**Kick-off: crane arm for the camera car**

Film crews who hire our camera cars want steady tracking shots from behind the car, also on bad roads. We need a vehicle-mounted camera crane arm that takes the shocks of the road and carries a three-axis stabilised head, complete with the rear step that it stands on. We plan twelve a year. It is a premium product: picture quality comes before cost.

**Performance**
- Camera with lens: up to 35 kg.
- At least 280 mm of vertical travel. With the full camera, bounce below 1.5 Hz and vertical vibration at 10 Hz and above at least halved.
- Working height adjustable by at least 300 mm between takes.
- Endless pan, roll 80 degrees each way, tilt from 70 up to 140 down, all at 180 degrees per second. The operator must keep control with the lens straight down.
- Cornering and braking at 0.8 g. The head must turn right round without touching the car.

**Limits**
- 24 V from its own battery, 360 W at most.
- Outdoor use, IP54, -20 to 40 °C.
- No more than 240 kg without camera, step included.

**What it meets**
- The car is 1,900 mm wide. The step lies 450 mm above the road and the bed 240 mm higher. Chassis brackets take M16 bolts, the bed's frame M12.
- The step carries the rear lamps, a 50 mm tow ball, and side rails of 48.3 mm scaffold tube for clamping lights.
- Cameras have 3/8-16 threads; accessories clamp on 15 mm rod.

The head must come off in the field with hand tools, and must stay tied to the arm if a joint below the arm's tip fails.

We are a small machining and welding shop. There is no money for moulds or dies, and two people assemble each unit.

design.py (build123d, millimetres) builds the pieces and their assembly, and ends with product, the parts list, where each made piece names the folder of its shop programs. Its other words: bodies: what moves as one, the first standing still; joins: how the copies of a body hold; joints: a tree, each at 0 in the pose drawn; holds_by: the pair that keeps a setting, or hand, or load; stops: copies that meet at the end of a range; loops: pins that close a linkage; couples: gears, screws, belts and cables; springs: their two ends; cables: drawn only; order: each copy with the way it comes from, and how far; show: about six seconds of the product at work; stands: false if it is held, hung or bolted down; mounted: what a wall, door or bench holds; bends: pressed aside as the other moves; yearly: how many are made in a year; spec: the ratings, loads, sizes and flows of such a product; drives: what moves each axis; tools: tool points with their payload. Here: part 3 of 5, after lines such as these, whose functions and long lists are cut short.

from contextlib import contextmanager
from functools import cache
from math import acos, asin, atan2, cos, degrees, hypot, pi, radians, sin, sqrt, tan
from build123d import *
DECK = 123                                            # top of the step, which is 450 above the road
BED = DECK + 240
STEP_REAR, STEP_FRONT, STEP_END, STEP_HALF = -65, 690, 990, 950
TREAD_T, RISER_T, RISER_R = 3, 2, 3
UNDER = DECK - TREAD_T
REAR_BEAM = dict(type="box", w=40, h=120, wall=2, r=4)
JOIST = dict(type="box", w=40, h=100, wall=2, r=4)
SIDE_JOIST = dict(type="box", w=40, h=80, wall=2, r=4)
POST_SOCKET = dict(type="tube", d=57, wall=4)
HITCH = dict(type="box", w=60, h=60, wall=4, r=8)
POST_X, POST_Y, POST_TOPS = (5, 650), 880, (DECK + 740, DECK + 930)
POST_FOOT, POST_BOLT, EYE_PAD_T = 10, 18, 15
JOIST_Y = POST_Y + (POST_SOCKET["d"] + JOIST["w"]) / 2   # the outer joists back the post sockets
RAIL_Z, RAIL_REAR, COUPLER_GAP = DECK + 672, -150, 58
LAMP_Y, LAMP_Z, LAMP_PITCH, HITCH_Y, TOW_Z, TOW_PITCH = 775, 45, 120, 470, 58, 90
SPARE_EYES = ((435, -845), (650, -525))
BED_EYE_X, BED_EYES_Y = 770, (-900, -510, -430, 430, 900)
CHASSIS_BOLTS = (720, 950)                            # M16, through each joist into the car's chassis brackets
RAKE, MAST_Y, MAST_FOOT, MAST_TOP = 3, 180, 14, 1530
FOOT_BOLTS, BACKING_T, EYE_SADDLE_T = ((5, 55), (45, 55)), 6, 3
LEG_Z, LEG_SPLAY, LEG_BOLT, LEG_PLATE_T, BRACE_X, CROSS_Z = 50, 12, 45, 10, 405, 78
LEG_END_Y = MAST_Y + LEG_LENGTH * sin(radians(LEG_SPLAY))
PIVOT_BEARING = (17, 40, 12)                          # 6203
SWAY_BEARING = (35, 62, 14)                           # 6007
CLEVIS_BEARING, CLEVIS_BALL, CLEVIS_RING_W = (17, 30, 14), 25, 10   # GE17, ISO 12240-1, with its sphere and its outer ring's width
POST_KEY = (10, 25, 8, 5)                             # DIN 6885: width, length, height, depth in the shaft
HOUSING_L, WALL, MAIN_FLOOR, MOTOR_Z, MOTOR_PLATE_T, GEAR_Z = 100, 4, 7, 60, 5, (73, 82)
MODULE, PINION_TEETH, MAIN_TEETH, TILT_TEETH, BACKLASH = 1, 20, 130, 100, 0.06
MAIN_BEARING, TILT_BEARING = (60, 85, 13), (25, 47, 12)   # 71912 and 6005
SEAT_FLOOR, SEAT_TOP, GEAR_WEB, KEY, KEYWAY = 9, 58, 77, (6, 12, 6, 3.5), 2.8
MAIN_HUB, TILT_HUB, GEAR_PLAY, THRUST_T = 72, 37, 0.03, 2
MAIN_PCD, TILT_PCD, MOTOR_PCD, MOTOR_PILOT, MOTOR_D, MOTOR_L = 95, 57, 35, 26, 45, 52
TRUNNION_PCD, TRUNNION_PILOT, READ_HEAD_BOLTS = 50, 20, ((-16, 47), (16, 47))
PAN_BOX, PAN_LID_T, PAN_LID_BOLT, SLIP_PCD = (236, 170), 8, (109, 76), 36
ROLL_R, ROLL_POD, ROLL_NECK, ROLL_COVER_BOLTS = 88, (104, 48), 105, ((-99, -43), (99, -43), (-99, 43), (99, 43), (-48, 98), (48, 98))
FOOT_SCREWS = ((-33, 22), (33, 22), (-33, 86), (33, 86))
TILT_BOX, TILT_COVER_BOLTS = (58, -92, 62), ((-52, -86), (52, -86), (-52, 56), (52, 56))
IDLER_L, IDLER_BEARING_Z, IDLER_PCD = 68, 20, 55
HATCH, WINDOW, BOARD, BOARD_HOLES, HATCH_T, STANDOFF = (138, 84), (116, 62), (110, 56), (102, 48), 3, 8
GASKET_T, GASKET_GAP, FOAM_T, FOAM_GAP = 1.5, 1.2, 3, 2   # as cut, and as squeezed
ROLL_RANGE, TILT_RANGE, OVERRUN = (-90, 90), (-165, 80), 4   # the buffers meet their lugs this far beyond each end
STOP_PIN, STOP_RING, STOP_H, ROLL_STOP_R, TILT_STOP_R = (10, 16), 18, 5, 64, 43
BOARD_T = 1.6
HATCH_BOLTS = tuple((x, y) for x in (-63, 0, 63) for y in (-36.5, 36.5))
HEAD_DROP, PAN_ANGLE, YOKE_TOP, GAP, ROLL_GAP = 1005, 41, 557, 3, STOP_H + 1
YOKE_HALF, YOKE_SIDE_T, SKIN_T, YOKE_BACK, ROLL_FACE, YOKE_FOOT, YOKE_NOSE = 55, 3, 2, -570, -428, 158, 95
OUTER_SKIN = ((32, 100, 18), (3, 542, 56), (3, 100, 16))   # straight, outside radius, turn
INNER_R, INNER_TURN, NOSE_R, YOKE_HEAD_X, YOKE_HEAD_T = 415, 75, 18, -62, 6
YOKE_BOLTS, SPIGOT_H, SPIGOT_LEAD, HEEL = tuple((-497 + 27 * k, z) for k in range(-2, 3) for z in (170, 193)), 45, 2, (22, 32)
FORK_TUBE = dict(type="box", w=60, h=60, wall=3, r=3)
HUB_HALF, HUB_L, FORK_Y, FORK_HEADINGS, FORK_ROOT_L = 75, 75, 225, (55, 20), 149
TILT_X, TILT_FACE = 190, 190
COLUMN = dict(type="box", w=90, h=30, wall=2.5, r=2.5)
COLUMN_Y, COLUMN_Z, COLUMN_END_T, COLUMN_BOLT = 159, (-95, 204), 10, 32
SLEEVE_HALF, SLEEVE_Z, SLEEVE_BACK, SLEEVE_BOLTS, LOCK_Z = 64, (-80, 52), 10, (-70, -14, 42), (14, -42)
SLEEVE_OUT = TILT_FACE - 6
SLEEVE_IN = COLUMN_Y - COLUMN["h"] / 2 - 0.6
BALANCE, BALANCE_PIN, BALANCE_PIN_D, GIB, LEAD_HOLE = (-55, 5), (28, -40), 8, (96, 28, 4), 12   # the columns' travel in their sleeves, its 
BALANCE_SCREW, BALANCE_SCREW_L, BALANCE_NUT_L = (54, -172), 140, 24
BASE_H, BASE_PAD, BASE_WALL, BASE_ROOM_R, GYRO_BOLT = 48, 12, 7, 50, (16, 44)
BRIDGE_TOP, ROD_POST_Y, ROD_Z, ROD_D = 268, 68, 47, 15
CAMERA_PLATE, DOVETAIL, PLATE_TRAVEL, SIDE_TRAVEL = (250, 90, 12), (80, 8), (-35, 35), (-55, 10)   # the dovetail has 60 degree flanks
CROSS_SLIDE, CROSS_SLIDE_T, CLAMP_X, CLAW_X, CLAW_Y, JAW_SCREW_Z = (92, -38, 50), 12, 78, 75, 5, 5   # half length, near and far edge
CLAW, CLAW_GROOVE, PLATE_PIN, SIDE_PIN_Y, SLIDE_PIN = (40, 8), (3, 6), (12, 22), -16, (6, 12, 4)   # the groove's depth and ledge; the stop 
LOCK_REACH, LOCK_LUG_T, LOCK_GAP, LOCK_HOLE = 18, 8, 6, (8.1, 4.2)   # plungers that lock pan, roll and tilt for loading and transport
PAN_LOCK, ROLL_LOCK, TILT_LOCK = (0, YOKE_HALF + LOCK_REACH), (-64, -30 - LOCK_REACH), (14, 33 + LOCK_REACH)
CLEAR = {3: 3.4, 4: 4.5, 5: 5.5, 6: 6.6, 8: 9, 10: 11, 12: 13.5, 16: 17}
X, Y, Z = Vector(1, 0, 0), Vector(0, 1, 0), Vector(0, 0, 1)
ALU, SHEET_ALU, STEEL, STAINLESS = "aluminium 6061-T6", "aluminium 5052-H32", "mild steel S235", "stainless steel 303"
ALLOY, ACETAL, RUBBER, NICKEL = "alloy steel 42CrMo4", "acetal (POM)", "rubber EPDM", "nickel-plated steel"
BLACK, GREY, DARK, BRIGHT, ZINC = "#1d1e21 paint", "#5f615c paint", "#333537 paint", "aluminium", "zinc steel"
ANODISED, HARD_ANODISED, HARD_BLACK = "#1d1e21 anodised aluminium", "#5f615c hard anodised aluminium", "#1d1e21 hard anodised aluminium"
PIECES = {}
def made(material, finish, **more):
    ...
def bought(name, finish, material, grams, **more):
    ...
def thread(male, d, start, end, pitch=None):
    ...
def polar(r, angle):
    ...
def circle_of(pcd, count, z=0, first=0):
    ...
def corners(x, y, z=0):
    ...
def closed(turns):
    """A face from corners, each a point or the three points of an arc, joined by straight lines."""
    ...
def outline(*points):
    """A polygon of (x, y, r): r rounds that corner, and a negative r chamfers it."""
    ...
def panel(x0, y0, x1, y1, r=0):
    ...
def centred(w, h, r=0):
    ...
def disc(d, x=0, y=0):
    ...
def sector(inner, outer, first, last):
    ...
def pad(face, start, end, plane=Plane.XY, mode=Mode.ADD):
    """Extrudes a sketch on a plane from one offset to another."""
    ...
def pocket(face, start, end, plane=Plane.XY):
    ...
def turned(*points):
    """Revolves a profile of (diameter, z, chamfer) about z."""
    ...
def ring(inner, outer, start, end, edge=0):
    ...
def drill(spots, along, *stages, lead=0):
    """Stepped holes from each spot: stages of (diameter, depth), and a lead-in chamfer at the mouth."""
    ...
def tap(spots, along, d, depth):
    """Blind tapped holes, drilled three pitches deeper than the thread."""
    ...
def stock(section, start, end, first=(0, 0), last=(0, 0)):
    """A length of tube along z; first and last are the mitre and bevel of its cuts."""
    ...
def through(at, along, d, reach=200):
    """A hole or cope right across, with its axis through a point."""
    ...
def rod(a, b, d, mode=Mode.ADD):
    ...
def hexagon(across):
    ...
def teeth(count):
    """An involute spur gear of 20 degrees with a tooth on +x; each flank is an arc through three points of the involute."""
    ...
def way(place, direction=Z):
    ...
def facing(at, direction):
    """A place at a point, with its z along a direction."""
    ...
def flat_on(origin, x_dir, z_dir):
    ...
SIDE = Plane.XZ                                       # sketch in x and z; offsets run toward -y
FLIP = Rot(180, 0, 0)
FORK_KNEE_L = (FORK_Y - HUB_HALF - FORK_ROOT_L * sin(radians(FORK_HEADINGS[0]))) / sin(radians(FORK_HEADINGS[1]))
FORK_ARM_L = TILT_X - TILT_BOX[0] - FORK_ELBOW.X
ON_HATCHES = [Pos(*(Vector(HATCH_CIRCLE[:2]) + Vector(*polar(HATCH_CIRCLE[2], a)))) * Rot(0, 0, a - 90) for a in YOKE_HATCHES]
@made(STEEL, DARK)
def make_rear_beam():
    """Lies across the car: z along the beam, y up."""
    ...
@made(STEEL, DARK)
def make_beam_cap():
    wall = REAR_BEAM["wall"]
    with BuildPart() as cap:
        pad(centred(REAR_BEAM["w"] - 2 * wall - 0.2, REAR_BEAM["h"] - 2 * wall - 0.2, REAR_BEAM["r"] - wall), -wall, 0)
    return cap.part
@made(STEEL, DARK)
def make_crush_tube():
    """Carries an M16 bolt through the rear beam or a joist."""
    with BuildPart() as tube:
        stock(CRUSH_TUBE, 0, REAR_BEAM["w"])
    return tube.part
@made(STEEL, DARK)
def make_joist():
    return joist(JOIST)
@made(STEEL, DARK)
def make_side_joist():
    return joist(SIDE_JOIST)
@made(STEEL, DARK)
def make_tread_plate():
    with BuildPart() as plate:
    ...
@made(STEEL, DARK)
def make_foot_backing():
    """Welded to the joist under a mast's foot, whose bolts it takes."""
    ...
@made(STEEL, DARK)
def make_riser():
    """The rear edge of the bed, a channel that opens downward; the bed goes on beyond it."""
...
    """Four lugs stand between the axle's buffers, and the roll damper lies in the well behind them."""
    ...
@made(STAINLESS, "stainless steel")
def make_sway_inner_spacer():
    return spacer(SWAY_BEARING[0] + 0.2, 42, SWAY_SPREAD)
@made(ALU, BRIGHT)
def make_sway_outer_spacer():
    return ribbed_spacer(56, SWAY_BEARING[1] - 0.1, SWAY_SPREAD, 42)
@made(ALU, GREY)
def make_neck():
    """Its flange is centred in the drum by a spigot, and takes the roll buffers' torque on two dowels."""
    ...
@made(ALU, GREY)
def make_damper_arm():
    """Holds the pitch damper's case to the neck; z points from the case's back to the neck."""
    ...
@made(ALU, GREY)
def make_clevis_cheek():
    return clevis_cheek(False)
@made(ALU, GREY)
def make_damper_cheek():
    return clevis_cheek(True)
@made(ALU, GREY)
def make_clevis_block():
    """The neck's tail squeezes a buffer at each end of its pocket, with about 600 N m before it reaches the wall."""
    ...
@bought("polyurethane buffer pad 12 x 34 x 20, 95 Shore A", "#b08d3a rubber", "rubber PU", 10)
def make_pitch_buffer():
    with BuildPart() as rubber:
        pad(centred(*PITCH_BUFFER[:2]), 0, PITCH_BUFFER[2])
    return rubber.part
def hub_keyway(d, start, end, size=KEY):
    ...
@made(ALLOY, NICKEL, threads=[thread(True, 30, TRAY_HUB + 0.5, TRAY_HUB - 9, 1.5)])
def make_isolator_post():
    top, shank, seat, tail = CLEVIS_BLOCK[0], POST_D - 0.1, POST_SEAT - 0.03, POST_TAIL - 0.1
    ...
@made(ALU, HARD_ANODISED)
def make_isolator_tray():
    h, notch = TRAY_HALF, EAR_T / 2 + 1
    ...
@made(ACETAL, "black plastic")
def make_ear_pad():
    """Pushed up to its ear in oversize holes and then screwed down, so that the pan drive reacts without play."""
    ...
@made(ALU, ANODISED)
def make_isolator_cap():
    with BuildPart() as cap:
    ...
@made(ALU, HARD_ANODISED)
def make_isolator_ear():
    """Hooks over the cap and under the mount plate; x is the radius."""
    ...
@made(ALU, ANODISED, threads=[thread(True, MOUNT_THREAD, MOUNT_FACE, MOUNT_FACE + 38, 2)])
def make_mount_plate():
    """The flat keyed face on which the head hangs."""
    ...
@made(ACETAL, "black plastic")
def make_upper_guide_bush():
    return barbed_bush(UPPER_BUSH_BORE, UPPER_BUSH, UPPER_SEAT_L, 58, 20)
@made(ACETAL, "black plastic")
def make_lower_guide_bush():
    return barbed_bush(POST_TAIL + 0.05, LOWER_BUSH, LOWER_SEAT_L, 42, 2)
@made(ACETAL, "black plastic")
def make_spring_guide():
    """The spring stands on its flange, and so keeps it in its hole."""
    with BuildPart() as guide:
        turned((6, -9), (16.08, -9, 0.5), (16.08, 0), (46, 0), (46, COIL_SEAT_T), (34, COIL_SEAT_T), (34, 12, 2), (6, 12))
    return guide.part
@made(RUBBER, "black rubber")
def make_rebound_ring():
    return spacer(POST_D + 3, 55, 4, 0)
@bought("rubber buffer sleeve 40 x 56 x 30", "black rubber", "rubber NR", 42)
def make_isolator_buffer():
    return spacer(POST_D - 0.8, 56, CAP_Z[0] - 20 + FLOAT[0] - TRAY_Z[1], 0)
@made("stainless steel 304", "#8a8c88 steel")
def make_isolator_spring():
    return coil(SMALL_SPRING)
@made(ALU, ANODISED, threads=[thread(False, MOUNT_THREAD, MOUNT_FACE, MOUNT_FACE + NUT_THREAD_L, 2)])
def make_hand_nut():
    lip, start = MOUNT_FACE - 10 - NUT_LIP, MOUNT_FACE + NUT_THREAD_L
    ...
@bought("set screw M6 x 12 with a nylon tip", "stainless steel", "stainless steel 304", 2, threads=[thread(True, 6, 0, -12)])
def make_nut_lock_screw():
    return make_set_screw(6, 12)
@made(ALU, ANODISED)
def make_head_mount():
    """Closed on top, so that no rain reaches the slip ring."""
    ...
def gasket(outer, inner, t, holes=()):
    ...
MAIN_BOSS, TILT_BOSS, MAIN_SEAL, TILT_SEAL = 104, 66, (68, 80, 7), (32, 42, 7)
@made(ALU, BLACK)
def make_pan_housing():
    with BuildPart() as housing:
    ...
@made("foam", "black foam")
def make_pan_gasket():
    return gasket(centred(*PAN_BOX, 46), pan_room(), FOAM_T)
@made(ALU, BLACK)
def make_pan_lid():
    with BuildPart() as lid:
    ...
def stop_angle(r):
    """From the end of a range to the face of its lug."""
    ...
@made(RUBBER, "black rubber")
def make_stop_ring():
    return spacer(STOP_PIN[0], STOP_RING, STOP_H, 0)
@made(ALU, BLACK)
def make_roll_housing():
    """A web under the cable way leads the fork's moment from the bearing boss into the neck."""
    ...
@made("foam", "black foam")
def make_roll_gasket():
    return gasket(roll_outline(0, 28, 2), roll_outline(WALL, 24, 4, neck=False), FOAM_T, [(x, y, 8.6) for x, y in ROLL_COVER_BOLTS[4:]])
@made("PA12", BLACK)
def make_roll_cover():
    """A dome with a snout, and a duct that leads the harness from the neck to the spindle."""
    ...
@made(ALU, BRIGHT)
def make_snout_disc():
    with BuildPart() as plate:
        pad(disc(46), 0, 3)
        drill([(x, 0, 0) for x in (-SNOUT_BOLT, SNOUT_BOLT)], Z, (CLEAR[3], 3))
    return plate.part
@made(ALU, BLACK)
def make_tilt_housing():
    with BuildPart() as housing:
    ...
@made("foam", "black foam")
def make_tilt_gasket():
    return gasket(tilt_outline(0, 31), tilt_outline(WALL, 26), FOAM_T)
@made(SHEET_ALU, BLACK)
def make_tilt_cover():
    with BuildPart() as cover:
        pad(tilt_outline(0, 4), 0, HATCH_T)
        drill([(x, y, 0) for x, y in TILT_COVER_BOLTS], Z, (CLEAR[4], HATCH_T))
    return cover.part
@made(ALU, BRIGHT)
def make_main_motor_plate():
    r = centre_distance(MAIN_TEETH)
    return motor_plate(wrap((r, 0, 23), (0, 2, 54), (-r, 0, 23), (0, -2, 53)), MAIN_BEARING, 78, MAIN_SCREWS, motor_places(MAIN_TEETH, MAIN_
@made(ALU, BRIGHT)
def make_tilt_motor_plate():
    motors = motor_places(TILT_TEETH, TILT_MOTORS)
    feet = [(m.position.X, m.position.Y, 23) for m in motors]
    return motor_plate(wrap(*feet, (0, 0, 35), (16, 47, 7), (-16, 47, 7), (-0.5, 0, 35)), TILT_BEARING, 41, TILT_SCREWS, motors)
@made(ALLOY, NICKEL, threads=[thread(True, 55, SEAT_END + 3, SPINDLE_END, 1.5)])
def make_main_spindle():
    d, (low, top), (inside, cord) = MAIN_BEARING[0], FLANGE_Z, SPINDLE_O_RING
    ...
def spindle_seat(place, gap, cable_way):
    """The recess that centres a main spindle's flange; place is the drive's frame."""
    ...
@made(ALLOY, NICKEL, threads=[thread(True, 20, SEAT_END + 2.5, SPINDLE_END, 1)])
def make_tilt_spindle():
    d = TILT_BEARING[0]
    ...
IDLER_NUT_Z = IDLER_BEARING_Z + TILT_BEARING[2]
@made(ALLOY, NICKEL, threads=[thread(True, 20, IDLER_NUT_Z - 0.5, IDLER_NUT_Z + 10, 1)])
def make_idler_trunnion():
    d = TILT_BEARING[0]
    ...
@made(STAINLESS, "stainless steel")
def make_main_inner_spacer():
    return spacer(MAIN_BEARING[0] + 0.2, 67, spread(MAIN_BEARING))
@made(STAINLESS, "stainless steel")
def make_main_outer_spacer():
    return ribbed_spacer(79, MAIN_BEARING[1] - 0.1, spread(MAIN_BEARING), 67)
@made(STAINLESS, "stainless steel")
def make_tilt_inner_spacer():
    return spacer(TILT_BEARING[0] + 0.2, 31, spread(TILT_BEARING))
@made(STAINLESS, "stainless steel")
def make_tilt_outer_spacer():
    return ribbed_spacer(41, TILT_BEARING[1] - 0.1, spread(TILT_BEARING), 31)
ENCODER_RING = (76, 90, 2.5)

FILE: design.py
def gear_profile(count, bore, hub):
    """A dished wheel: the locknut lies in the dish, and the encoder's ring on a spigot under the web."""
    tip, (low, top), step = MODULE * (count + 2), GEAR_Z, GEAR_Z[0] - ENCODER_RING[2]
    return (bore, SEAT_TOP, 0.5), (hub, SEAT_TOP, 0.3), (hub, step), (ENCODER_RING[0] - 0.1, step, 0.3), (ENCODER_RING[0] - 0.1, low), (tip, low), (tip, top), (tip - 14, top, 0.5), (tip - 14, GEAR_WEB), (bore, GEAR_WEB, 0.5)


def gear_blank(count, bore, hub):
    with BuildPart() as blank:
        turned(*gear_profile(count, bore, hub))
    return blank.part


def output_gear(count, bore, hub):
    with BuildPart() as gear:
        turned(*[(p[0] + 1, p[1]) if p[0] == MODULE * (count + 2) else p for p in gear_profile(count, bore, hub)])
        pad(teeth(count), SEAT_TOP - 1, GEAR_Z[1] + 1, mode=Mode.INTERSECT)
        hub_keyway(bore, SEAT_TOP, GEAR_WEB)
    return gear.part


@made(ALLOY, "blackened steel")
def make_main_gear():
    return output_gear(MAIN_TEETH, MAIN_BEARING[0] + GEAR_PLAY, MAIN_HUB)


@made(ALLOY, "blackened steel")
def make_tilt_gear():
    return output_gear(TILT_TEETH, TILT_BEARING[0] + GEAR_PLAY, TILT_HUB)


PINION_Z, PINION_SCREW_Z, PINION_KEYWAY = (63, GEAR_Z[0] - 1, GEAR_Z[1] + 1), 67, (2, 5)   # DIN 6885 on an 8 shaft


def pinion_blank(over=0):
    (low, step, top), tip = PINION_Z, MODULE * (PINION_TEETH + 2) + over
    with BuildPart() as blank:
        turned((8, low, 0.3), (16, low, 0.3), (16, step), (tip, step), (tip, top), (8, top))
    return blank.part


@made(ALLOY, "blackened steel")
def make_pinion():
    with BuildPart() as pinion:
        add(pinion_blank(1))
        pad(teeth(PINION_TEETH), PINION_Z[0] - 1, PINION_Z[2] + 1, mode=Mode.INTERSECT)
        drill([(0, 0, PINION_SCREW_Z)], -X, (3, 9))
        pocket(panel(0, -PINION_KEYWAY[0] / 2, PINION_KEYWAY[1], PINION_KEYWAY[0] / 2), PINION_Z[0], PINION_Z[2])
    return pinion.part


SERVO = "brushless servo gearmotor 45 flat, 24 V 1.6 A, 4.3 A peak, Hall sensors, planetary gearbox 9:1 with a keyed shaft, at its output 1.35 N m rated and 3.6 N m peak"


@bought(SERVO, "#2a2b2e steel", STEEL, 390, threads=[thread(False, 4, (x, y, z), (x, y, z - 9)) for x, y, z in circle_of(MOTOR_PCD, 4, MOTOR_Z, 45)])
def make_servo_motor():
    with BuildPart() as motor:
        turned((0, MOTOR_Z - MOTOR_L), (MOTOR_D, MOTOR_Z - MOTOR_L, 1), (MOTOR_D, MOTOR_Z - 28), (42, MOTOR_Z - 28), (42, MOTOR_Z), (MOTOR_PILOT - 0.05, MOTOR_Z), (MOTOR_PILOT - 0.05, MOTOR_Z + 2, 0.3),
               (8.05, MOTOR_Z + 2), (8.05, MOTOR_Z - 20), (0, MOTOR_Z - 20))
        drill(circle_of(MOTOR_PCD, 4, MOTOR_Z, 45), -Z, (4, 9))
    return motor.part


@bought(SERVO, "steel", STEEL, 15)
def make_servo_shaft():
    with BuildPart() as shaft:
        ring(0, 7.99, MOTOR_Z - 19.9, PINION_Z[2] - 1, 0.3)
        pocket(panel(-5, -4, -3.5, 4), PINION_Z[0] + 1, PINION_Z[2])
        pad(panel(3, 0.01 - PINION_KEYWAY[0] / 2, PINION_KEYWAY[1] - 0.2, PINION_KEYWAY[0] / 2 - 0.01), PINION_Z[0] + 3, PINION_Z[2] - 3)
    return shaft.part


@bought("magnetic ring 76 x 90 for an absolute encoder", "#3a3028 plastic", STEEL, 30)
def make_encoder_ring():
    return spacer(*ENCODER_RING, 0)


@bought("absolute encoder read head, 19 bit, SSI, 5 V", "green", "FR4", 6)
def make_encoder_read_head():
    with BuildPart() as head:
        pad(panel(-20, 42, 20, 52, 3), 0, 2)
        pad(panel(-11, 40, 11, 53, 2), 0, 5)
        drill([(x, y, 0) for x, y in READ_HEAD_BOLTS], Z, (CLEAR[3], 2))
    return head.part


def shaft_seal(size):
    inner, outer, width = size
    with BuildPart() as seal:
        turned((inner + 2, 0), (outer, 0), (outer, width), (outer - 3, width), (outer - 3, 2), (inner + 3, 2), (inner + 3, width - 1), (inner, width - 2))
    return seal.part


@bought("radial shaft seal 68 x 80 x 7, low drag", "black rubber", "rubber NBR", 15)
def make_main_seal():
    return shaft_seal(MAIN_SEAL)


@bought("radial shaft seal 32 x 42 x 7, low drag", "black rubber", "rubber NBR", 6)
def make_tilt_seal():
    return shaft_seal(TILT_SEAL)


SLIP_RING = "capsule slip ring 25 mm, 4 x 15 A, 8 x 2 A, 2 x HD-SDI"


@bought(SLIP_RING, "black plastic", "PC", 70)
def make_slip_ring_stator():
    with BuildPart() as stator:
        turned((0, 3), (44.5, 3), (44.5, 0), (25, 0), (25, -70), (12.1, -70), (12.1, -30), (0, -30))
        drill(circle_of(SLIP_PCD, 3, 0, 60), Z, (CLEAR[3], 3))
    return stator.part


@bought(SLIP_RING, "brass", "brass C360", 30)
def make_slip_ring_rotor():
    with BuildPart() as rotor:
        ring(0, 12, -82, -30.1)
        for side in (-1, 1):
            pocket(panel(side * 3, -6, side * 7, 6), -82, -72)
    return rotor.part


@made("PA12", "black plastic")
def make_slip_ring_driver():
    """A spider in the spindle's bore that turns the slip ring's rotor by its flats, with 0.7 of float each way; the rotor lifts out with the lid."""
    with BuildPart() as spider:
        ring(0, 45.7, 0, 8)
        pocket(centred(7.4, 13.4), 0, 8)
        chamfer(spider.faces().sort_by(Axis.Z)[-1].inner_wires()[0].edges(), 1.5)
        drill(circle_of(30, 4), Z, (11, 8))
    return spider.part


def locknut(d, outer, height):
    with BuildPart() as nut:
        turned((d, 0), (outer - 5, 0), (outer, 1.5), (outer, height, 0.5), (d, height))
        for k in range(4):
            pocket(Rot(0, 0, 90 * k) * panel(outer / 2 - 2, -2.5, outer, 2.5), 0, height)
    return nut.part


@bought("self-locking shaft nut M55 x 1.5", ZINC, STEEL, 110, threads=[thread(False, 55, 0, 8, 1.5)])
def make_main_locknut():
    return locknut(55, 74, 8)


@bought("self-locking shaft nut KM6 M30 x 1.5", ZINC, STEEL, 45, threads=[thread(False, 30, 0, 7, 1.5)])
def make_sway_locknut():
    return locknut(30, 45, 7)


@bought("self-locking shaft nut KM4 M20 x 1", ZINC, STEEL, 20, threads=[thread(False, 20, 0, 6, 1)])
def make_small_locknut():
    return locknut(20, 32, 6)


@made("stainless steel 304", "stainless steel")
def make_thrust_washer():
    """Carries a KM4 nut's force out to a ring or hub of 25 bore."""
    return spacer(20.2, 31.5, THRUST_T, 0)


def parallel_key(width, length, height, sunk):
    with BuildPart() as key:
        pad(centred(width, length, width / 2), -sunk, height - sunk, Plane.YZ)
    return key.part


@bought("parallel key DIN 6885 A 6 x 6 x 12", "steel", "steel C45", 3)
def make_key():
    return parallel_key(*KEY)


@bought("parallel key DIN 6885 A 10 x 8 x 25", "steel", "steel C45", 14)
def make_post_key():
    return parallel_key(*POST_KEY)


# ---------------------------------------------------------------- yoke
def trace(start, heading, runs, inward=0):
    """Corners along a line of straights and right turns (straight, radius, angle), offset to the right."""
    right = lambda h: Vector(*polar(1, h - 90))
    at, turns = Vector(start), [[Vector(start) + right(heading) * inward]]
    for straight, r, angle in runs:
        at += Vector(*polar(straight, heading))
        if angle:
            centre = at + right(heading) * r
            turns.append([centre - right(heading - angle * f) * (r - inward) for f in (0, 0.5, 1)])
            heading -= angle
            at = centre - right(heading) * r
        else:
            turns.append([at + right(heading) * inward])
    return turns


def backward(turns):
    return [turn[::-1] for turn in turns[::-1]]


# The straights make the back reach the top, and the front reach the head plate.
OUTER_START, INNER_START = (YOKE_BACK, YOKE_FOOT), (ROLL_FACE, YOKE_FOOT)
OUTER_RUNS = [(OUTER_SKIN[0][0] + YOKE_TOP - trace(OUTER_START, 90, OUTER_SKIN)[-1][-1].Y, *OUTER_SKIN[0][1:]), *OUTER_SKIN[1:]]
OUTER_RUNS.append((YOKE_HEAD_X - trace(OUTER_START, 90, OUTER_RUNS)[-1][-1].X, 0, 0))
INNER_CROWN = trace(INNER_START, INNER_TURN, [(3, INNER_R, INNER_TURN)])[-1][-1]
INNER_RUNS = [(3, INNER_R, INNER_TURN), (YOKE_NOSE - NOSE_R - INNER_CROWN.X, -NOSE_R, -90), (YOKE_TOP - YOKE_HEAD_T - INNER_CROWN.Y - NOSE_R, 0, 0)]
SKIN_HALF = YOKE_HALF - YOKE_SIDE_T
VIDEO_GLAND = 56                                      # degrees along the inner skin


def yoke_side(far):
    shape = closed(trace(OUTER_START, 90, OUTER_RUNS[:-1]) + [[Vector(YOKE_NOSE, YOKE_TOP)]] + backward(trace(INNER_START, INNER_TURN, INNER_RUNS[:-1])))
    with BuildPart() as side:
        pad(shape, 0, YOKE_SIDE_T)
        drill([(x, z, 0) for x, z in YOKE_BOLTS], Z, (CLEAR[6], YOKE_SIDE_T))
        for place in ON_HATCHES if far else ():
            hatch_opening(place, YOKE_SIDE_T)
    return side.part


@made(SHEET_ALU, BLACK)
def make_yoke_near_side():
    return yoke_side(False)


@made(SHEET_ALU, BLACK)
def make_yoke_far_side():
    return yoke_side(True)


@made(SHEET_ALU, BLACK)
def make_yoke_outer_skin():
    with BuildPart() as skin:
        pad(closed(trace(OUTER_START, 90, OUTER_RUNS) + backward(trace(OUTER_START, 90, OUTER_RUNS, SKIN_T))), -SKIN_HALF, SKIN_HALF)
    return skin.part


GLAND_TURN = trace(INNER_START, INNER_TURN, [(3, INNER_R, VIDEO_GLAND)])[-1][-1], Vector(*polar(1, INNER_TURN - VIDEO_GLAND - 90))


@made(SHEET_ALU, BLACK)
def make_yoke_inner_skin():
    with BuildPart() as skin:
        pad(closed(trace(INNER_START, INNER_TURN, INNER_RUNS) + backward(trace(INNER_START, INNER_TURN, INNER_RUNS, -SKIN_T))), -SKIN_HALF, SKIN_HALF)
        through(GLAND_TURN[0], GLAND_TURN[1], 16, 10)
    return skin.part


def grommet(d, *spots):
    with BuildPart() as rubber:
        turned((0, -5), (15, -5), (18, -2.1), (15.9, -2.1), (15.9, 0.2), (21, 0.2), (21, 2.2), (0, 2.2))
        drill([(x, y, -5) for x, y in spots], Z, (d, 8))
    return rubber.part


VIDEO_PITCH = 4.4


@bought("rubber grommet 6 in 16", "black rubber", RUBBER, 3)
def make_grommet():
    return grommet(6, (0, 0))


@bought("rubber grommet 3 x 3.5 in 16", "black rubber", RUBBER, 3)
def make_video_grommet():
    return grommet(3.7, (0, -VIDEO_PITCH), (0, 0), (0, VIDEO_PITCH))


@bought("hook-and-loop cable strap 12 mm", "#5a6fb0 fabric", "fabric", 6)
def make_yoke_strap():
    """Goes round the yoke and its top hatch, to tie up the camera's leads."""
    band, far = ON_HATCHES[2] * panel(-36, -120, -24, 120), -YOKE_HALF - GASKET_GAP - HATCH_T
    section = lambda over: closed(trace(OUTER_START, 90, OUTER_RUNS, -over) + backward(trace(INNER_START, INNER_TURN, INNER_RUNS[:1], over)))
    with BuildPart() as strap:
        pad(section(1), far - 1, YOKE_HALF + 1)
        pad(band, far - 1, YOKE_HALF + 1, mode=Mode.INTERSECT)
        pocket(section(0), far, YOKE_HALF)
    return strap.part


@bought("split rubber cable bush 3.5 in 12", "black rubber", RUBBER, 1)
def make_cable_bush():
    return spacer(3.7, LEAD_HOLE + 0.6, 8)


@made(ALU, BLACK)
def make_yoke_head():
    """In the pan drive's frame."""
    with BuildPart() as head:
        pad(panel(YOKE_HEAD_X, -SKIN_HALF, YOKE_NOSE, SKIN_HALF), -GAP - YOKE_HEAD_T, -GAP)
        pad(disc(2 * SKIN_HALF - 1), -35, -GAP)
        spindle_seat(Location(), GAP, 40)
    return head.part


def yoke_spigot():
    return panel(YOKE_BACK + SKIN_T + 9, 0.25 - SKIN_HALF, ROLL_FACE - SKIN_T - 0.5, SKIN_HALF - 0.25, 5)


@made(RUBBER, "black rubber")
def make_yoke_gasket():
    return gasket(panel(YOKE_BACK, -YOKE_HALF, ROLL_FACE, YOKE_HALF), yoke_spigot(), GASKET_T)


def foot_land(over=0):
    """Where the yoke's foot bears on the roll housing."""
    return panel(ROLL_FACE - HOUSING_L + 7 - over, 6 - YOKE_HALF - over, ROLL_FACE - 6 + over, YOKE_HALF - 6 + over, 5)


@made(RUBBER, "black rubber")
def make_foot_gasket():
    return gasket(panel(ROLL_FACE - HOUSING_L + FOAM_GAP, -YOKE_HALF, ROLL_FACE, YOKE_HALF), foot_land(0.7), GASKET_T)


@made(ALU, BLACK)
def make_yoke_foot():
    """Screwed on the roll housing; its spigot carries the yoke."""
    back, front, shoulder, top = YOKE_BACK, ROLL_FACE, YOKE_FOOT - GASKET_GAP, YOKE_FOOT + SPIGOT_H
    with BuildPart() as foot:
        pad(outline((back + HEEL[0], ROLL_NECK), (front, ROLL_NECK), (front, shoulder), (back, shoulder), (back, ROLL_NECK + HEEL[1])), -YOKE_HALF, YOKE_HALF, SIDE)
        pad(yoke_spigot(), shoulder, top)
        chamfer(foot.faces().sort_by(Axis.Z)[-1].edges(), SPIGOT_LEAD)
        pocket(Face(centred(2000, 200).outer_wire(), [foot_land().outer_wire()]), ROLL_NECK, ROLL_NECK + GASKET_GAP)
        pocket(panel(back + 16, -45, front - 7, 45, 11), ROLL_NECK + 36, top)
        pocket(panel(back + 32, -45, front - 7, 45, 11), ROLL_NECK + 9, top)
        pocket(panel(front - 80, -15, front - 30, 15, 10.5), ROLL_NECK, top)
        drill([(front - z, x, ROLL_NECK) for x, z in FOOT_SCREWS], Z, (CLEAR[8], 10))
        for side in (-1, 1):
            drill([(x, side * SKIN_HALF, z) for x, z in YOKE_BOLTS], Y * -side, (6, 16))
    return foot.part


# ---------------------------------------------------------------- fork
@made(ALU, BLACK)
def make_fork_hub():
    """In the roll drive's frame."""
    half, front = FORK_TUBE["h"] / 2, -ROLL_GAP - HUB_L
    with BuildPart() as hub:
        with BuildSketch() as shape:
            Rectangle(2 * HUB_HALF, 2 * half)
            Circle(54)
            fillet([v for v in shape.vertices() if abs(abs(v.Y) - half) < 0.01 and abs(v.X) < 54], 11)
        pad(shape.sketch, front, -ROLL_GAP, mode=Mode.ADD)
        for side in (-1, 1):
            pocket(panel(-HUB_HALF, side * half, HUB_HALF, side * 60), front, -36)
            pocket(panel(4 - half, front + 4, half - 4, -ROLL_GAP - 17, 8.5), side * 52, side * HUB_HALF, Plane.YZ)
        spindle_seat(Location(), ROLL_GAP, HUB_L - 6)
        drill([(ROLL_STOP_R, 0, -ROLL_GAP)], -Z, (STOP_PIN[0], STOP_PIN[1] - STOP_H))
        through((0, 0, -54), X, 24)
    return hub.part


def fork_tube(length, first, last):
    """x points away from the camera."""
    with BuildPart() as tube:
        stock(FORK_TUBE, 0, length, (-first, 0), (last, 0))
    return tube.part


FORK_BENDS = (FORK_HEADINGS[0] - FORK_HEADINGS[1]) / 2, FORK_HEADINGS[1] / 2


@made(ALU, BLACK)
def make_fork_root_tube():
    return fork_tube(FORK_ROOT_L, 90 - FORK_HEADINGS[0], FORK_BENDS[0])


@made(ALU, BLACK)
def make_fork_knee_tube():
    return fork_tube(FORK_KNEE_L, *FORK_BENDS)


@made(ALU, BLACK)
def make_fork_arm_tube():
    return fork_tube(FORK_ARM_L, FORK_BENDS[1], 0)


@made(ALU, BLACK)
def make_idler_block():
    with BuildPart() as block:
        pad(outline((TILT_BOX[0], -33), (TILT_BOX[0], 33), (-33, 33, 33), (-33, -33, 33)), 0, IDLER_L)
        drill([(0, 0, IDLER_L)], -Z, (TILT_BEARING[1], IDLER_L - IDLER_BEARING_Z), (TILT_SEAL[1], IDLER_L), lead=0.5)
        drill([(TILT_STOP_R, 0, 0)], Z, (STOP_PIN[0], STOP_PIN[1] - STOP_H))
        pocket(panel(-27, 17, 27, FORK_Y - TILT_FACE + 27, 8.5), 33, TILT_BOX[0], Plane.YZ)
        tap(circle_of(IDLER_PCD, 3, IDLER_L, 60), -Z, 3, 8)
    return block.part


@made(ALU, "#3a2f2e anodised aluminium")
def make_idler_cap():
    """Its spigot keeps the bearing's outer ring on its shoulder."""
    end = IDLER_NUT_Z + 0.1 - IDLER_L
    with BuildPart() as cap:
        turned((41, end), (TILT_BEARING[1] - 0.1, end, 0.5), (TILT_BEARING[1] - 0.1, 0), (64, 0, 0.5), (64, 17, 1), (0, 17), (0, 13), (41, 13))
        drill(circle_of(IDLER_PCD, 3, 17, 60), -Z, (6, 12), (CLEAR[3], 17))
    return cap.part


@made(ALU, BLACK)
def make_lock_lug():
    with BuildPart() as lug:
        pad(outline((-11, -LOCK_REACH), (11, -LOCK_REACH), (11, 11, 11), (-11, 11, 11)), 0, LOCK_LUG_T)
        drill([(0, 0, 0)], Z, (12, LOCK_LUG_T))
    return lug.part

@bought("indexing plunger M12 with rest position, pin 8, stroke 10", "black plastic", "stainless steel 304", 35, threads=[thread(True, 12, 0, 20)])
def make_lock_plunger():
    with BuildPart() as plunger:
        turned((0, 0), (12, 0, 1), (12, 26), (16, 26), (16, 36), (25, 40), (25, 47, 2), (0, 47))
        pad(hexagon(14), 20, 26)
    return plunger.part


# ---------------------------------------------------------------- cradle
GIB_Z = sum(LOCK_Z) / 2


@made(ALU, ANODISED)
def make_cradle_sleeve():
    """In the tilt drive's frame; the column slides in it along y to balance the camera."""
    back, mouth, half = SLEEVE_OUT - TILT_FACE, SLEEVE_IN - TILT_FACE, COLUMN["w"] / 2 + 0.3
    with BuildPart() as sleeve:
        pad(panel(-SLEEVE_HALF, SLEEVE_Z[0], SLEEVE_HALF, SLEEVE_Z[1], 4), mouth, back)
        pocket(centred(2 * half, 300), mouth, back - SLEEVE_BACK)
        pocket(Pos(-half, GIB_Z) * centred(2 * GIB[2] + 0.6, GIB[0] + 8, 4.2), mouth, back - SLEEVE_BACK)
        lug = 180 - TILT_RANGE[0] + stop_angle(TILT_STOP_R), 540 - TILT_RANGE[1] - stop_angle(TILT_STOP_R)   # meets the idler block's buffer
        pad(sector(TILT_STOP_R - 8, TILT_STOP_R + 8, *lug), back, back + STOP_H)
        drill([(*BALANCE_PIN, back)], -Z, (BALANCE_PIN_D, SLEEVE_BACK))
        drill([(0, 0, back)], -Z, (TRUNNION_PILOT, SLEEVE_BACK), lead=0.5)
        drill(circle_of(TRUNNION_PCD, 4, back - SLEEVE_BACK, 45), Z, (9.5, 5.1), (CLEAR[5], SLEEVE_BACK))
        tap([(side * 55, y, mouth) for side in (-1, 1) for y in SLEEVE_BOLTS], Z, 4, 10)
        drill([(-SLEEVE_HALF, y, COLUMN_Y - TILT_FACE) for y in LOCK_Z], X, (6, SLEEVE_HALF - half + 1))
        drill([(-TILT_LOCK[0], -TILT_LOCK[1], back)], -Z, LOCK_HOLE)
        drill([(BALANCE_SCREW[0], SLEEVE_Z[0], -BALANCE_SCREW[1] - TILT_FACE)], Y, (8, BALANCE_NUT_L), (10, SLEEVE_Z[1] - SLEEVE_Z[0]))
    return sleeve.part


@made("stainless steel 304", "stainless steel")
def make_column_gib():
    """Spreads the force of both lock levers onto the column's corners."""
    with BuildPart() as gib:
        pad(centred(*GIB[:2], 1), 0, GIB[2])
    return gib.part


@made(SHEET_ALU, BLACK)
def make_sleeve_plate():
    with BuildPart() as plate:
        pad(panel(-SLEEVE_HALF, SLEEVE_Z[0], SLEEVE_HALF, SLEEVE_Z[1], 4), -3, 0)
        drill([(side * 55, y, 0) for side in (-1, 1) for y in SLEEVE_BOLTS], -Z, (CLEAR[4], 3))
    return plate.part


@bought("adjustable clamping lever M6 x 25", "black plastic", "zinc", 35, threads=[thread(True, 6, 0, -25)])
def make_lock_lever():
    with BuildPart() as lever:
        turned((0, -25), (6, -25, 0.6), (6, 0), (12, 0), (13, 20, 1), (0, 20))
        rod((0, 0, 14), (40, 0, 34), 7)
    return lever.part


@made(ALU, HARD_BLACK)
def make_cradle_column():
    """y points to the sleeve's back."""
    with BuildPart() as column:
        stock(COLUMN, COLUMN_Z[0] + COLUMN_END_T, COLUMN_Z[1] - COLUMN_END_T)
        for x, z, width in ((0, 0, 14), (-BALANCE_PIN[0], BALANCE_PIN[1], BALANCE_PIN_D + 1)):   # for the gyro's lead and the stop pin
            over = BALANCE_PIN_D / 2 if x else width / 2
            pocket(panel(x - width / 2, z - BALANCE[1] - over, x + width / 2, z - BALANCE[0] + over, width / 2), -COLUMN["h"], 0, SIDE)
        drill([(0, 0, z) for z in range(70, 180, 18)], Y, (5, COLUMN["h"]))
    return column.part


@made(ALU, HARD_BLACK)
def make_column_end():
    with BuildPart() as end:
        pad(centred(COLUMN["w"], COLUMN["h"], COLUMN["r"]), 0, COLUMN_END_T)
        drill([(x, 0, 0) for x in (-COLUMN_BOLT, 0, COLUMN_BOLT)], Z, (6, COLUMN_END_T))
        drill([(x, 0, 0) for x in (-COLUMN_BOLT / 2, COLUMN_BOLT / 2)], Z, (LEAD_HOLE, COLUMN_END_T))
    return end.part


def base_room(over=0):
    return centred(2 * (SLEEVE_HALF - BASE_WALL + over), 2 * (SLEEVE_OUT - BASE_WALL + over), BASE_ROOM_R + over)


BASE_BEND = Vector(SLEEVE_HALF, SLEEVE_OUT) - Vector(1, 1) * (BASE_WALL + BASE_ROOM_R)
BASE_SCREWS = [(side * (SLEEVE_HALF - BASE_WALL / 2), k * BASE_BEND.Y / 2, 0) for side in (-1, 1) for k in range(-2, 3)] + corners(*(BASE_BEND + Vector(*polar(BASE_ROOM_R + BASE_WALL / 2, 65))))


@made(ALU, ANODISED)
def make_cradle_base():
    """The gyro's room has only blind holes in its roof, except under the columns; the cross slide's claws run in the grooves."""
    with BuildPart() as base:
        pad(centred(2 * SLEEVE_HALF, 2 * SLEEVE_OUT, 4), -BASE_H, 0)
        pocket(base_room(), -BASE_H, -BASE_PAD)
        for side in (-1, 1):
            x, near, far = SLEEVE_HALF - BASE_WALL, side * 56, side * (SLEEVE_OUT - BASE_WALL)
            pocket(outline((-x, near, 20), (x, near, 20), (x, far, BASE_ROOM_R), (-x, far, BASE_ROOM_R)), -BASE_PAD, -5)
            drill([(x, side * COLUMN_Y, 0) for x in (-COLUMN_BOLT, COLUMN_BOLT)], -Z, (CLEAR[6], 5))
            groove = panel(CLAW_Y + SIDE_TRAVEL[0] - CLAW[0] / 2 - 5, -CLAW_GROOVE[1] - CLAW[1] - 0.5, CLAW_Y + SIDE_TRAVEL[1] + CLAW[0] / 2 + 5, -CLAW_GROOVE[1], (CLAW[1] + 0.5) / 2)
            pocket(groove, side * (SLEEVE_HALF - CLAW_GROOVE[0]), side * SLEEVE_HALF, Plane.YZ)
        drill([(COLUMN_BOLT / 2, COLUMN_Y, 0)], -Z, (LEAD_HOLE, 5))
        drill([(*BALANCE_SCREW, 0)], -Z, (8.5, BASE_H))
        drill([(0, SIDE_PIN_Y, 0)], -Z, (SLIDE_PIN[0], SLIDE_PIN[1] - SLIDE_PIN[2]))
        tap(corners(*GYRO_BOLT, -BASE_PAD), Z, 4, 7.5)
        tap([(x, y, -BASE_H) for x, y, _ in BASE_SCREWS], Z, 3, 8)
    return base.part


@made(RUBBER, "black rubber")
def make_base_gasket():
    return gasket(base_room(BASE_WALL), base_room(), GASKET_T, [(x, y, 3.2) for x, y, _ in BASE_SCREWS])


@made(SHEET_ALU, BLACK)
def make_base_cover():
    with BuildPart() as cover:
        pad(base_room(BASE_WALL), -2, 0)
        drill(BASE_SCREWS, -Z, (CLEAR[3], 2))
    return cover.part


@bought("star knob screw M8 x 140, DIN 6336", "black plastic", "stainless steel 304", 65, threads=[thread(True, 8, 0, -BALANCE_SCREW_L)])
def make_balance_screw():
    """Captive in the base, which hangs on it while the lock levers are slack; a turn lifts the camera by 1.25."""
    with BuildPart() as screw:
        turned((0, -BALANCE_SCREW_L), (8, -BALANCE_SCREW_L, 0.8), (8, 0), (14, 0), (14, 9), (32, 12), (32, 20, 2), (0, 20))
        drill(circle_of(40, 6, 21), -Z, (13, 13))
    return screw.part


@bought("three-axis fibre-optic gyro block with vertical reference, 24 V 5 W, RS-422", "#b08d3a paint", ALU, 480)
def make_gyro_block():
    with BuildPart() as gyro:
        pad(centred(64, 100, 5), -4, 0)
        pad(centred(64, 76, 5), -34, -4)
        drill(corners(*GYRO_BOLT), -Z, (CLEAR[4], 4))
    return gyro.part


def flank(height):
    """The dovetail's half width at a height above the camera plate's underside."""
    return DOVETAIL[0] / 2 - height * tan(radians(30))


LIP_H, JAW_BACK = DOVETAIL[1] - 0.5, CROSS_SLIDE[1] - 13


@made(ALU, ANODISED)
def make_cross_slide():
    """Straddles the base and slides across it, to balance the roll axis; its lip and two jaws grip the camera plate."""
    (half, near, far), top, (pin, length, out) = CROSS_SLIDE, CROSS_SLIDE_T, SLIDE_PIN
    with BuildPart() as slide:
        pad(outline((near, -CLAW_GROOVE[1]), (far, -CLAW_GROOVE[1]), (far, top + LIP_H), (flank(LIP_H), top + LIP_H), (flank(0), top), (near, top)), -half, half, Plane.YZ)
        pocket(centred(2 * SLEEVE_HALF + 0.2, 200), -CLAW_GROOVE[1], 0)
        pocket(centred(2 * half - 6, 200), -CLAW_GROOVE[1], 1 - CLAW_GROOVE[1])   # leaves a heel for each claw
        pocket(panel(-pin / 2 - 0.25, SIDE_PIN_Y - SIDE_TRAVEL[1] - pin / 2, pin / 2 + 0.25, SIDE_PIN_Y - SIDE_TRAVEL[0] + pin / 2, pin / 2 + 0.25), 0, out + 0.5)
        drill([(*PLATE_PIN, top)], -Z, (pin, length - out))
        for side in (-1, 1):
            pocket(panel(side * 22, near + 14, side * 54, far - 22, 8.5), 0, top)
            tap([(side * CLAMP_X, near, JAW_SCREW_Z)], Y, 8, 16)
            drill([(side * CLAW_X, CLAW_Y, top)], -Z, (8, top + CLAW_GROOVE[1]))
    return slide.part


@made(ALU, ANODISED)
def make_slide_claw():
    with BuildPart() as claw:
        pad(panel(SLEEVE_HALF - CLAW_GROOVE[0] + 0.3, -CLAW[0] / 2, CROSS_SLIDE[0], CLAW[0] / 2, 1), -CLAW[1], 0)
        drill([(CLAW_X, 0, 0)], -Z, (8.5, CLAW[1]))
    return claw.part


@made(ALU, ANODISED)
def make_plate_jaw():
    """Rocks on its heel, so that the lever closes it on the dovetail."""
    near, top, low = CROSS_SLIDE[1], CROSS_SLIDE_T, 1 - CLAW_GROOVE[1]
    with BuildPart() as jaw:
        pad(outline((JAW_BACK, low, 1), (near, low), (near, low + 3), (-flank(-2), low + 6, 4.2), (-flank(-2), top - 2, 4.2), (-flank(LIP_H), top + LIP_H), (JAW_BACK, top + LIP_H, 1)), -13, 13, Plane.YZ)
        through((0, 0, JAW_SCREW_Z), Y, 8.5)
    return jaw.part


@bought("adjustable clamping lever M8 x 25", "black plastic", "zinc", 65, threads=[thread(True, 8, 0, -25)])
def make_clamp_lever():
    with BuildPart() as lever:
        turned((0, -25), (8, -25, 0.8), (8, 0), (14, 0), (16, 26, 1), (0, 26))
        rod((0, 0, 18), (58, 0, 38), 9)
    return lever.part


@made(ALU, ANODISED)
def make_camera_plate():
    """Screwed under the camera first, by 3/8-16 screws in its middle slots; then dropped in over its stop pin and slid to balance."""
    (length, width, t), (pin, _, out), h = CAMERA_PLATE, SLIDE_PIN, DOVETAIL[1]
    half = [(flank(0), 0), (flank(h), h), (width / 2, h), (width / 2, t)]
    with BuildPart() as plate:
        pad(outline(*half, *[(-y, z) for y, z in half[::-1]]), -length / 2, length / 2, Plane.YZ)
        for x in (-58, 58):
            pocket(Pos(x, 0) * centred(90, 10, 5), 0, t)
            pocket(Pos(x, 0) * centred(101, 21, 10.5), 0, 6)
        pocket(panel(PLATE_PIN[0] - PLATE_TRAVEL[1] - pin / 2, PLATE_PIN[1] - 5, PLATE_PIN[0] - PLATE_TRAVEL[0] + pin / 2, PLATE_PIN[1] + 10, 3.2), 0, out + 0.5)
    return plate.part


@made(ALU, ANODISED)
def make_top_bridge():
    foot, top, out, inner = COLUMN_Z[1], BRIDGE_TOP, COLUMN_Y + 15, COLUMN_Y - 15
    with BuildPart() as bridge:
        pad(outline((-out, foot), (-inner, foot), (-inner, top - 17, 8.5), (inner, top - 17, 8.5), (inner, foot), (out, foot), (out, top, 5), (-out, top, 5)), -15, 15, Plane.YZ)
        drill([(0, y, top) for y in (-COLUMN_Y, COLUMN_Y)], -Z, (11, 33), (CLEAR[6], top - foot))
        drill([(0, y, top) for y in (-ROD_POST_Y, 0, ROD_POST_Y)], -Z, (CLEAR[6], 17))
    return bridge.part


@made(ALU, ANODISED)
def make_rod_post():
    with BuildPart() as post:
        pad(outline((-15, 0), (15, 0), (13, ROD_Z + 12, 6), (-13, ROD_Z + 12, 6)), -17, 17, SIDE)
        through((0, 0, ROD_Z), Y, ROD_D)
        tap([(0, 0, 0)], Z, 6, 16)
        drill([(0, 0, ROD_Z + 12)], -Z, (4, 12))
    return post.part


@made(ALU, BRIGHT)
def make_accessory_rod():
    """A 15 mm camera rod."""
    with BuildPart() as bar:
        ring(0, ROD_D - 0.05, -92, 92, 0.8)
    return bar.part


# ---------------------------------------------------------------- standard parts
# Every screw that has no locknut is fitted with medium thread lock, which also seals the hatches' screws and standoffs.
@cache
def make_cap_screw(d, length):
    head = {3: 5.5, 4: 7, 5: 8.5, 6: 10, 8: 13, 10: 16, 12: 18}[d]
    with BuildPart() as screw:
        turned((0, -length), (d, -length, d / 10), (d, 0), (head, 0), (head, d, d / 10), (0, d))
        pocket(hexagon(0.8 * d), 0.45 * d, d)
    return screw.part


@cache
def make_button_screw(d, length):
    with BuildPart() as screw:
        turned((0, -length), (d, -length, d / 10), (d, 0), (1.9 * d, 0), (1.9 * d, 0.1 * d), (1.6 * d, 0.3 * d), (0.8 * d, 0.55 * d), (0, 0.55 * d))
    return screw.part


@cache
def make_hex_bolt(d, length):
    with BuildPart() as bolt:
        ring(0, d, -length, 0)
        pad(hexagon({8: 13, 12: 18, 16: 24}[d]), 0, {8: 5.3, 12: 7.5, 16: 10}[d])
    return bolt.part


@cache
def make_set_screw(d, length):
    with BuildPart() as screw:
        turned((0, -length), (d, -length, d / 8), (d, 0), (0, 0))
    return screw.part


@cache
def make_tapping_screw(d, length):
    with BuildPart() as screw:
        turned((0, -length), (d, 2.3 - length), (d, 0), (5.5, 0), (5.5, 2.4, 1), (0, 2.4))
    return screw.part


@cache
def make_dowel(d, length):
    with BuildPart() as dowel:
        ring(0, d, 0, length, d / 10)
    return dowel.part


@cache
def make_standoff(d, length):
    return spacer(d, 4.2, length, 0)


@cache
def make_locknut(d):
    across, nut_h, height = {8: (13, 6.8, 9.2), 10: (16, 8.4, 11.4), 12: (18, 10.8, 14.4), 16: (24, 14.8, 19.6)}[d]
    with BuildPart() as nut:
        pad(hexagon(across), 0, nut_h)
        pad(disc(0.9 * across), nut_h, height)
        through((0, 0, 0), Z, d)
    return nut.part


@cache
def make_nut(d):
    with BuildPart() as nut:
        pad(hexagon({8: 13}[d]), 0, 0.85 * d)
        through((0, 0, 0), Z, d)
    return nut.part


@cache
def make_thin_nut(d):
    with BuildPart() as nut:
        pad(hexagon({8: 13, 12: 18, 16: 24}[d]), 0, d / 2)
        through((0, 0, 0), Z, d)
    return nut.part


@cache
def make_washer(d):
    return spacer(d + 0.5, 2 * d, d / 5, 0)


@cache
def make_o_ring(bore, cord):
    with BuildPart() as seal:
        Torus((bore + cord) / 2, cord / 2)
    return seal.part


def make_panel_nut(d, pitch):
    return make_thin_nut(d)


@cache
def make_gland(d):
    with BuildPart() as gland:
        turned((9, -8), (d, -8), (d, 0), (19, 0), (19, 3.5), (15.2, 3.5), (15.2, 5.5), (21.2, 5.5), (21.2, 25, 3), (9, 25))
    return gland.part


@cache
def make_inner_ring(bore, outside, width):
    return spacer(bore, bore + 0.32 * (outside - bore), width, 0)


@cache
def make_outer_ring(bore, outside, width):
    """With its balls and seals."""
    gap, race = bore + 0.32 * (outside - bore) + 0.1, outside - 0.32 * (outside - bore)
    with BuildPart() as outer:
        turned((gap, 0.3), (race, 0.3), (race, 0), (outside, 0), (outside, width), (race, width), (race, width - 0.3), (gap, width - 0.3))
    return outer.part


PLAIN_BEARING = "sealed maintenance-free spherical plain bearing GE17-UK-2RS, 17 x 30 x 14"


@bought(PLAIN_BEARING, "steel", "bearing steel 100Cr6", 22)
def make_clevis_bearing_inner_ring():
    bore, outside, width = CLEVIS_BEARING
    with BuildPart() as inner:
        ring(bore, outside, -width / 2, width / 2)
        Sphere(CLEVIS_BALL / 2, mode=Mode.INTERSECT)
    return inner.part


@bought(PLAIN_BEARING, "steel", "bearing steel 100Cr6", 18)
def make_clevis_bearing_outer_ring():
    with BuildPart() as outer:
        ring(*CLEVIS_BEARING[:2], -CLEVIS_RING_W / 2, CLEVIS_RING_W / 2)
        Sphere((CLEVIS_BALL + 0.05) / 2, mode=Mode.SUBTRACT)
    return outer.part


# ---------------------------------------------------------------- where each copy goes, in the order of assembly
PLACES, BODIES, JOINS, STEPS = {}, {"frame": []}, [], [[]]
STANDARD = {"Cap screw": "ISO4762 M{}x{}", "Button screw": "ISO7380 M{}x{}", "Hex bolt": "ISO4017 M{}x{}", "Set screw": "ISO4026 M{}x{}", "Tapping screw": "TAPPING {}x{}",
            "Dowel": "ISO2338 {}x{}", "Standoff": "STANDOFF M{}x{}", "Nut": "ISO4032 M{}", "Locknut": "ISO7040 M{}", "Thin nut": "ISO4035 M{}", "Gland": "GLAND M{}", "Panel nut": "ISO4035 M{}x{}",
            "Washer": "ISO7089 M{}", "O ring": "ORING {}x{}"}
BEARINGS = {"6203": (PIVOT_BEARING, ("sealed full-complement ball bearing 6203-2RS MAX, 17 x 40 x 12", 70)),
            "6005": (TILT_BEARING, None), "6007": (SWAY_BEARING, ("sealed ball bearing 6007-2RS, 35 x 62 x 14", 155)),
            "71912": (MAIN_BEARING, ("angular-contact ball bearing 71912, 25 degrees, 60 x 85 x 13", 190))}


def copy_of(body, name, at):
    PLACES.setdefault(name, []).append(at)
    BODIES.setdefault(body, []).append(copy := f"{name}-{len(PLACES[name])}")
    return copy


def put(copies, direction, travel, **how):
    STEPS[-1].append({"put": copies, "from": [round(v, 6) for v in Vector(direction).normalized()], "travel": travel, **how})


def put_along(copies, *moves):
    """Several straight moves, from its place outward."""
    STEPS[-1].append({"put": copies, "path": [[round(v, 4) for v in move] for move in moves]})


def join(kind, copy, *others):
    JOINS.extend([copy, other, kind] for other in others)


def fit(body, name, at, come=Z, travel=60, **joins):
    """One copy, which comes from a direction of its own frame; press=..., weld=[...] name what it is joined to."""
    copy = copy_of(body, name, at)
    put([copy], way(at, come), travel)
    for kind, others in joins.items():
        join(kind, copy, *([others] if isinstance(others, str) else others))
    return copy

def standard(kind, *size):
    catalogue = STANDARD[kind].format(*size)
    PIECES[name := f"{kind} {catalogue.split()[1]}"] = {"bought": catalogue, "finish": {"Gland": "black plastic", "Button screw": "black stainless steel", "Nut": DARK, "O ring": "black rubber"}.get(kind, "stainless steel")}
    return name


def fasten(body, kind, size, frame, spots, out):
    """Standard parts at spots of a frame; out points from the work to the head."""
    copies = [copy_of(body, standard(kind, *size), frame * facing(p, out)) for p in spots]
    put(copies, way(frame, out), size[-1] + 15)
    return copies


def bolt(body, kind, size, frame, spots, out, grip):
    """Bolts with locknuts behind a grip."""
    copies = fasten(body, kind, size, frame, spots, out)
    fasten(body, "Locknut", size[:1], frame, [Vector(p) - Vector(out) * grip for p in spots], -Vector(out))
    return copies


def bearing(number, inner_body, outer_body, at, seat, come=Z, travel=70):
    size, special = BEARINGS[number]
    names = f"Bearing {number} inner ring", f"Bearing {number} outer ring"
    for name, share in zip(names, (0.35, 0.65)):
        PIECES[name] = {"bought": special[0], "finish": "steel", "material": "bearing steel 100Cr6", "grams": round(special[1] * share)} if special else {"bought": f"BEARING {number}"}
    rings = [copy_of(body, name, at) for body, name in zip((inner_body, outer_body), names)]
    put(rings, way(at, come), travel)
    if seat:
        join("press", rings[1], seat)
    return rings[0]


@contextmanager
def group(name, direction, travel, sidestep=None):
    """What is fitted inside is built aside, and then put on as one; sidestep is a first move out of its place."""
    STEPS.append([])
    yield
    steps = STEPS.pop()
    STEPS[-1].append({"group": name, "steps": steps})
    if sidestep is None:
        put(["@" + name], direction, travel)
    else:
        put_along(["@" + name], sidestep, direction * travel)


def across(frame, y, side=1):
    """In a frame, on the plane at y; z points outward on that side, x stays."""
    return frame * flat_on((0, side * y, 0), X, Y * side)


def upright(frame, offset):
    """For a plate drawn in x and z of a frame; it grows from -offset toward -y."""
    return frame * SIDE.offset(offset).location


def hatch(body, name, board, at):
    """A board on its hatch, which takes its heat; at lies on the wall's outer face, z inward."""
    outside, posts = -GASKET_GAP - HATCH_T, corners(BOARD_HOLES[0] / 2, BOARD_HOLES[1] / 2)
    with group(name, -way(at), 50):
        plate = fit(body, "Board hatch", at * Pos(0, 0, outside))
        for x, y, _ in posts:
            fit(body, standard("Standoff", 3, STANDOFF), at * Pos(x, y, outside), -Z, 15, press=plate)
        fit(body, "Hatch gasket", at * Pos(0, 0, -GASKET_GAP), glue=plate)
        fit(body, "Thermal pad", at * Pos(0, 0, -GASKET_GAP), glue=plate)
        fit(body, board, at * Pos(0, 0, outside + STANDOFF))
        fasten(body, "Cap screw", (3, 6), at * Pos(0, 0, outside + STANDOFF + BOARD_T), posts, Z)
    fasten(body, "Button screw", (3, 8), at, [(x, y, outside) for x, y in HATCH_BOLTS], -Z)


HERE, SIDES = Location(), (-1, 1)
FORWARD, CROSSWISE = flat_on((0, 0, 0), Y, X), flat_on((0, 0, 0), X, -Y)   # stock lying along x and along y, its own y up

# Step
beam = fit("frame", "Rear beam", Pos(STEP_REAR + REAR_BEAM["w"] / 2, 0, UNDER - REAR_BEAM["h"] / 2) * CROSSWISE, Y)
for side in SIDES:
    fit("frame", "Crush tube", Pos(STEP_REAR, side * TOW_PITCH / 2, TOW_Z) * FORWARD, weld=beam)
for side in SIDES:
    fit("frame", "Beam cap", across(Pos(STEP_REAR + REAR_BEAM["w"] / 2, 0, UNDER - REAR_BEAM["h"] / 2), STEP_HALF, side), weld=beam)
joists = []
for y in (-JOIST_Y, -MAST_Y, MAST_Y, JOIST_Y):
    name, section = ("Joist", JOIST) if abs(y) == MAST_Y else ("Side joist", SIDE_JOIST)
    joists.append(fit("frame", name, Pos(0, y, UNDER - section["h"] / 2) * FORWARD, weld=beam))
    for x in CHASSIS_BOLTS:
        fit("frame", "Crush tube", Pos(x, y + section["w"] / 2, UNDER - section["h"] / 2) * CROSSWISE, weld=joists[-1])
tread = fit("frame", "Tread plate", Pos(0, 0, UNDER), weld=[beam, *joists])
for side, under in zip(SIDES, joists[1:3]):
    fit("frame", "Foot backing", Pos(0, side * MAST_Y, UNDER - BACKING_T / 2) * (HERE if side > 0 else FLIP), Z * -side, 130, weld=[tread, under])
deck_eyes = LASH_EYES + [Pos(x, y, DECK) for x, y in SPARE_EYES]
for at in deck_eyes:
    fit("frame", "Eye pad", Pos(at.position.X, at.position.Y, UNDER - EYE_PAD_T), -Z, 130, weld=tread)
with group("riser", Z, 260):
    riser = fit("frame", "Riser", HERE, weld=[tread, *joists])
    for side in SIDES:
        fit("frame", "Leg backing", Pos(STEP_FRONT + RISER_T, side * LEG_END_Y, DECK + LEG_Z) * FORWARD, weld=riser)
    for y in BED_EYES_Y:
        fit("frame", "Eye channel", flat_on((0, y, BED - RISER_T), -Y, X), Y, 320, weld=riser)
for y in (-HITCH_Y, HITCH_Y):
    fit("frame", "Hitch socket", Pos(STEP_REAR - HITCH["w"] / 2, y, UNDER - 108), -X, weld=beam)
posts = [(x, side * POST_Y, name) for x, name in zip(POST_X, ("Rear post", "Front post")) for side in SIDES]
for x, y, _ in posts:
    fit("frame", "Post socket", Pos(x, y, POST_FOOT), -Z, 130, weld=[tread, joists[-1 if y > 0 else 0]])
couplers = {-1: [], 1: []}
for x, y, name in posts:
    side = 1 if y > 0 else -1
    post = fit("frame", name, Pos(x, y, POST_FOOT), Z, 130)
    bolt("frame", "Hex bolt", (8, 70), Pos(x, y, POST_FOOT + POST_BOLT), [Y * (side * POST_SOCKET["d"] / 2)], Y * side, POST_SOCKET["d"])
    couplers[side].append(fit("frame", "Scaffold coupler", Pos(x, y, RAIL_Z) * (FLIP if side > 0 else HERE), Z * -side, 330, clamp=post))
for side in SIDES:
    fit("frame", "Guard rail", Pos(0, side * (POST_Y - COUPLER_GAP), RAIL_Z) * FORWARD, -Z, 1050, clamp=couplers[side])
    put([copy_of("frame", name, flat_on((STEP_REAR, side * LAMP_Y, LAMP_Z), Y * -side, -X)) for name in ("Rear lamp", "Rear lens")], -X, 60)
    fasten("frame", "Cap screw", (5, 12), Pos(STEP_REAR + REAR_BEAM["wall"], side * LAMP_Y, LAMP_Z), [(0, end * LAMP_PITCH / 2, 0) for end in SIDES], X)
    STEPS[-1][-1]["travel"] = REAR_BEAM["w"] + 20
    fit("frame", "Grommet", facing((STEP_REAR + REAR_BEAM["w"], side * LAMP_Y, LAMP_Z), X), Z, 20, snap=beam)
fit("frame", "Tow ball", Pos(STEP_REAR, 0, TOW_Z), -X)
bolt("frame", "Hex bolt", (16, 80), Pos(STEP_REAR - 14, 0, TOW_Z), [(0, side * TOW_PITCH / 2, 0) for side in SIDES], -X, REAR_BEAM["w"] + 14)
eyes = [fit("frame", "Eye bolt", at, Z, 30) for at in deck_eyes]
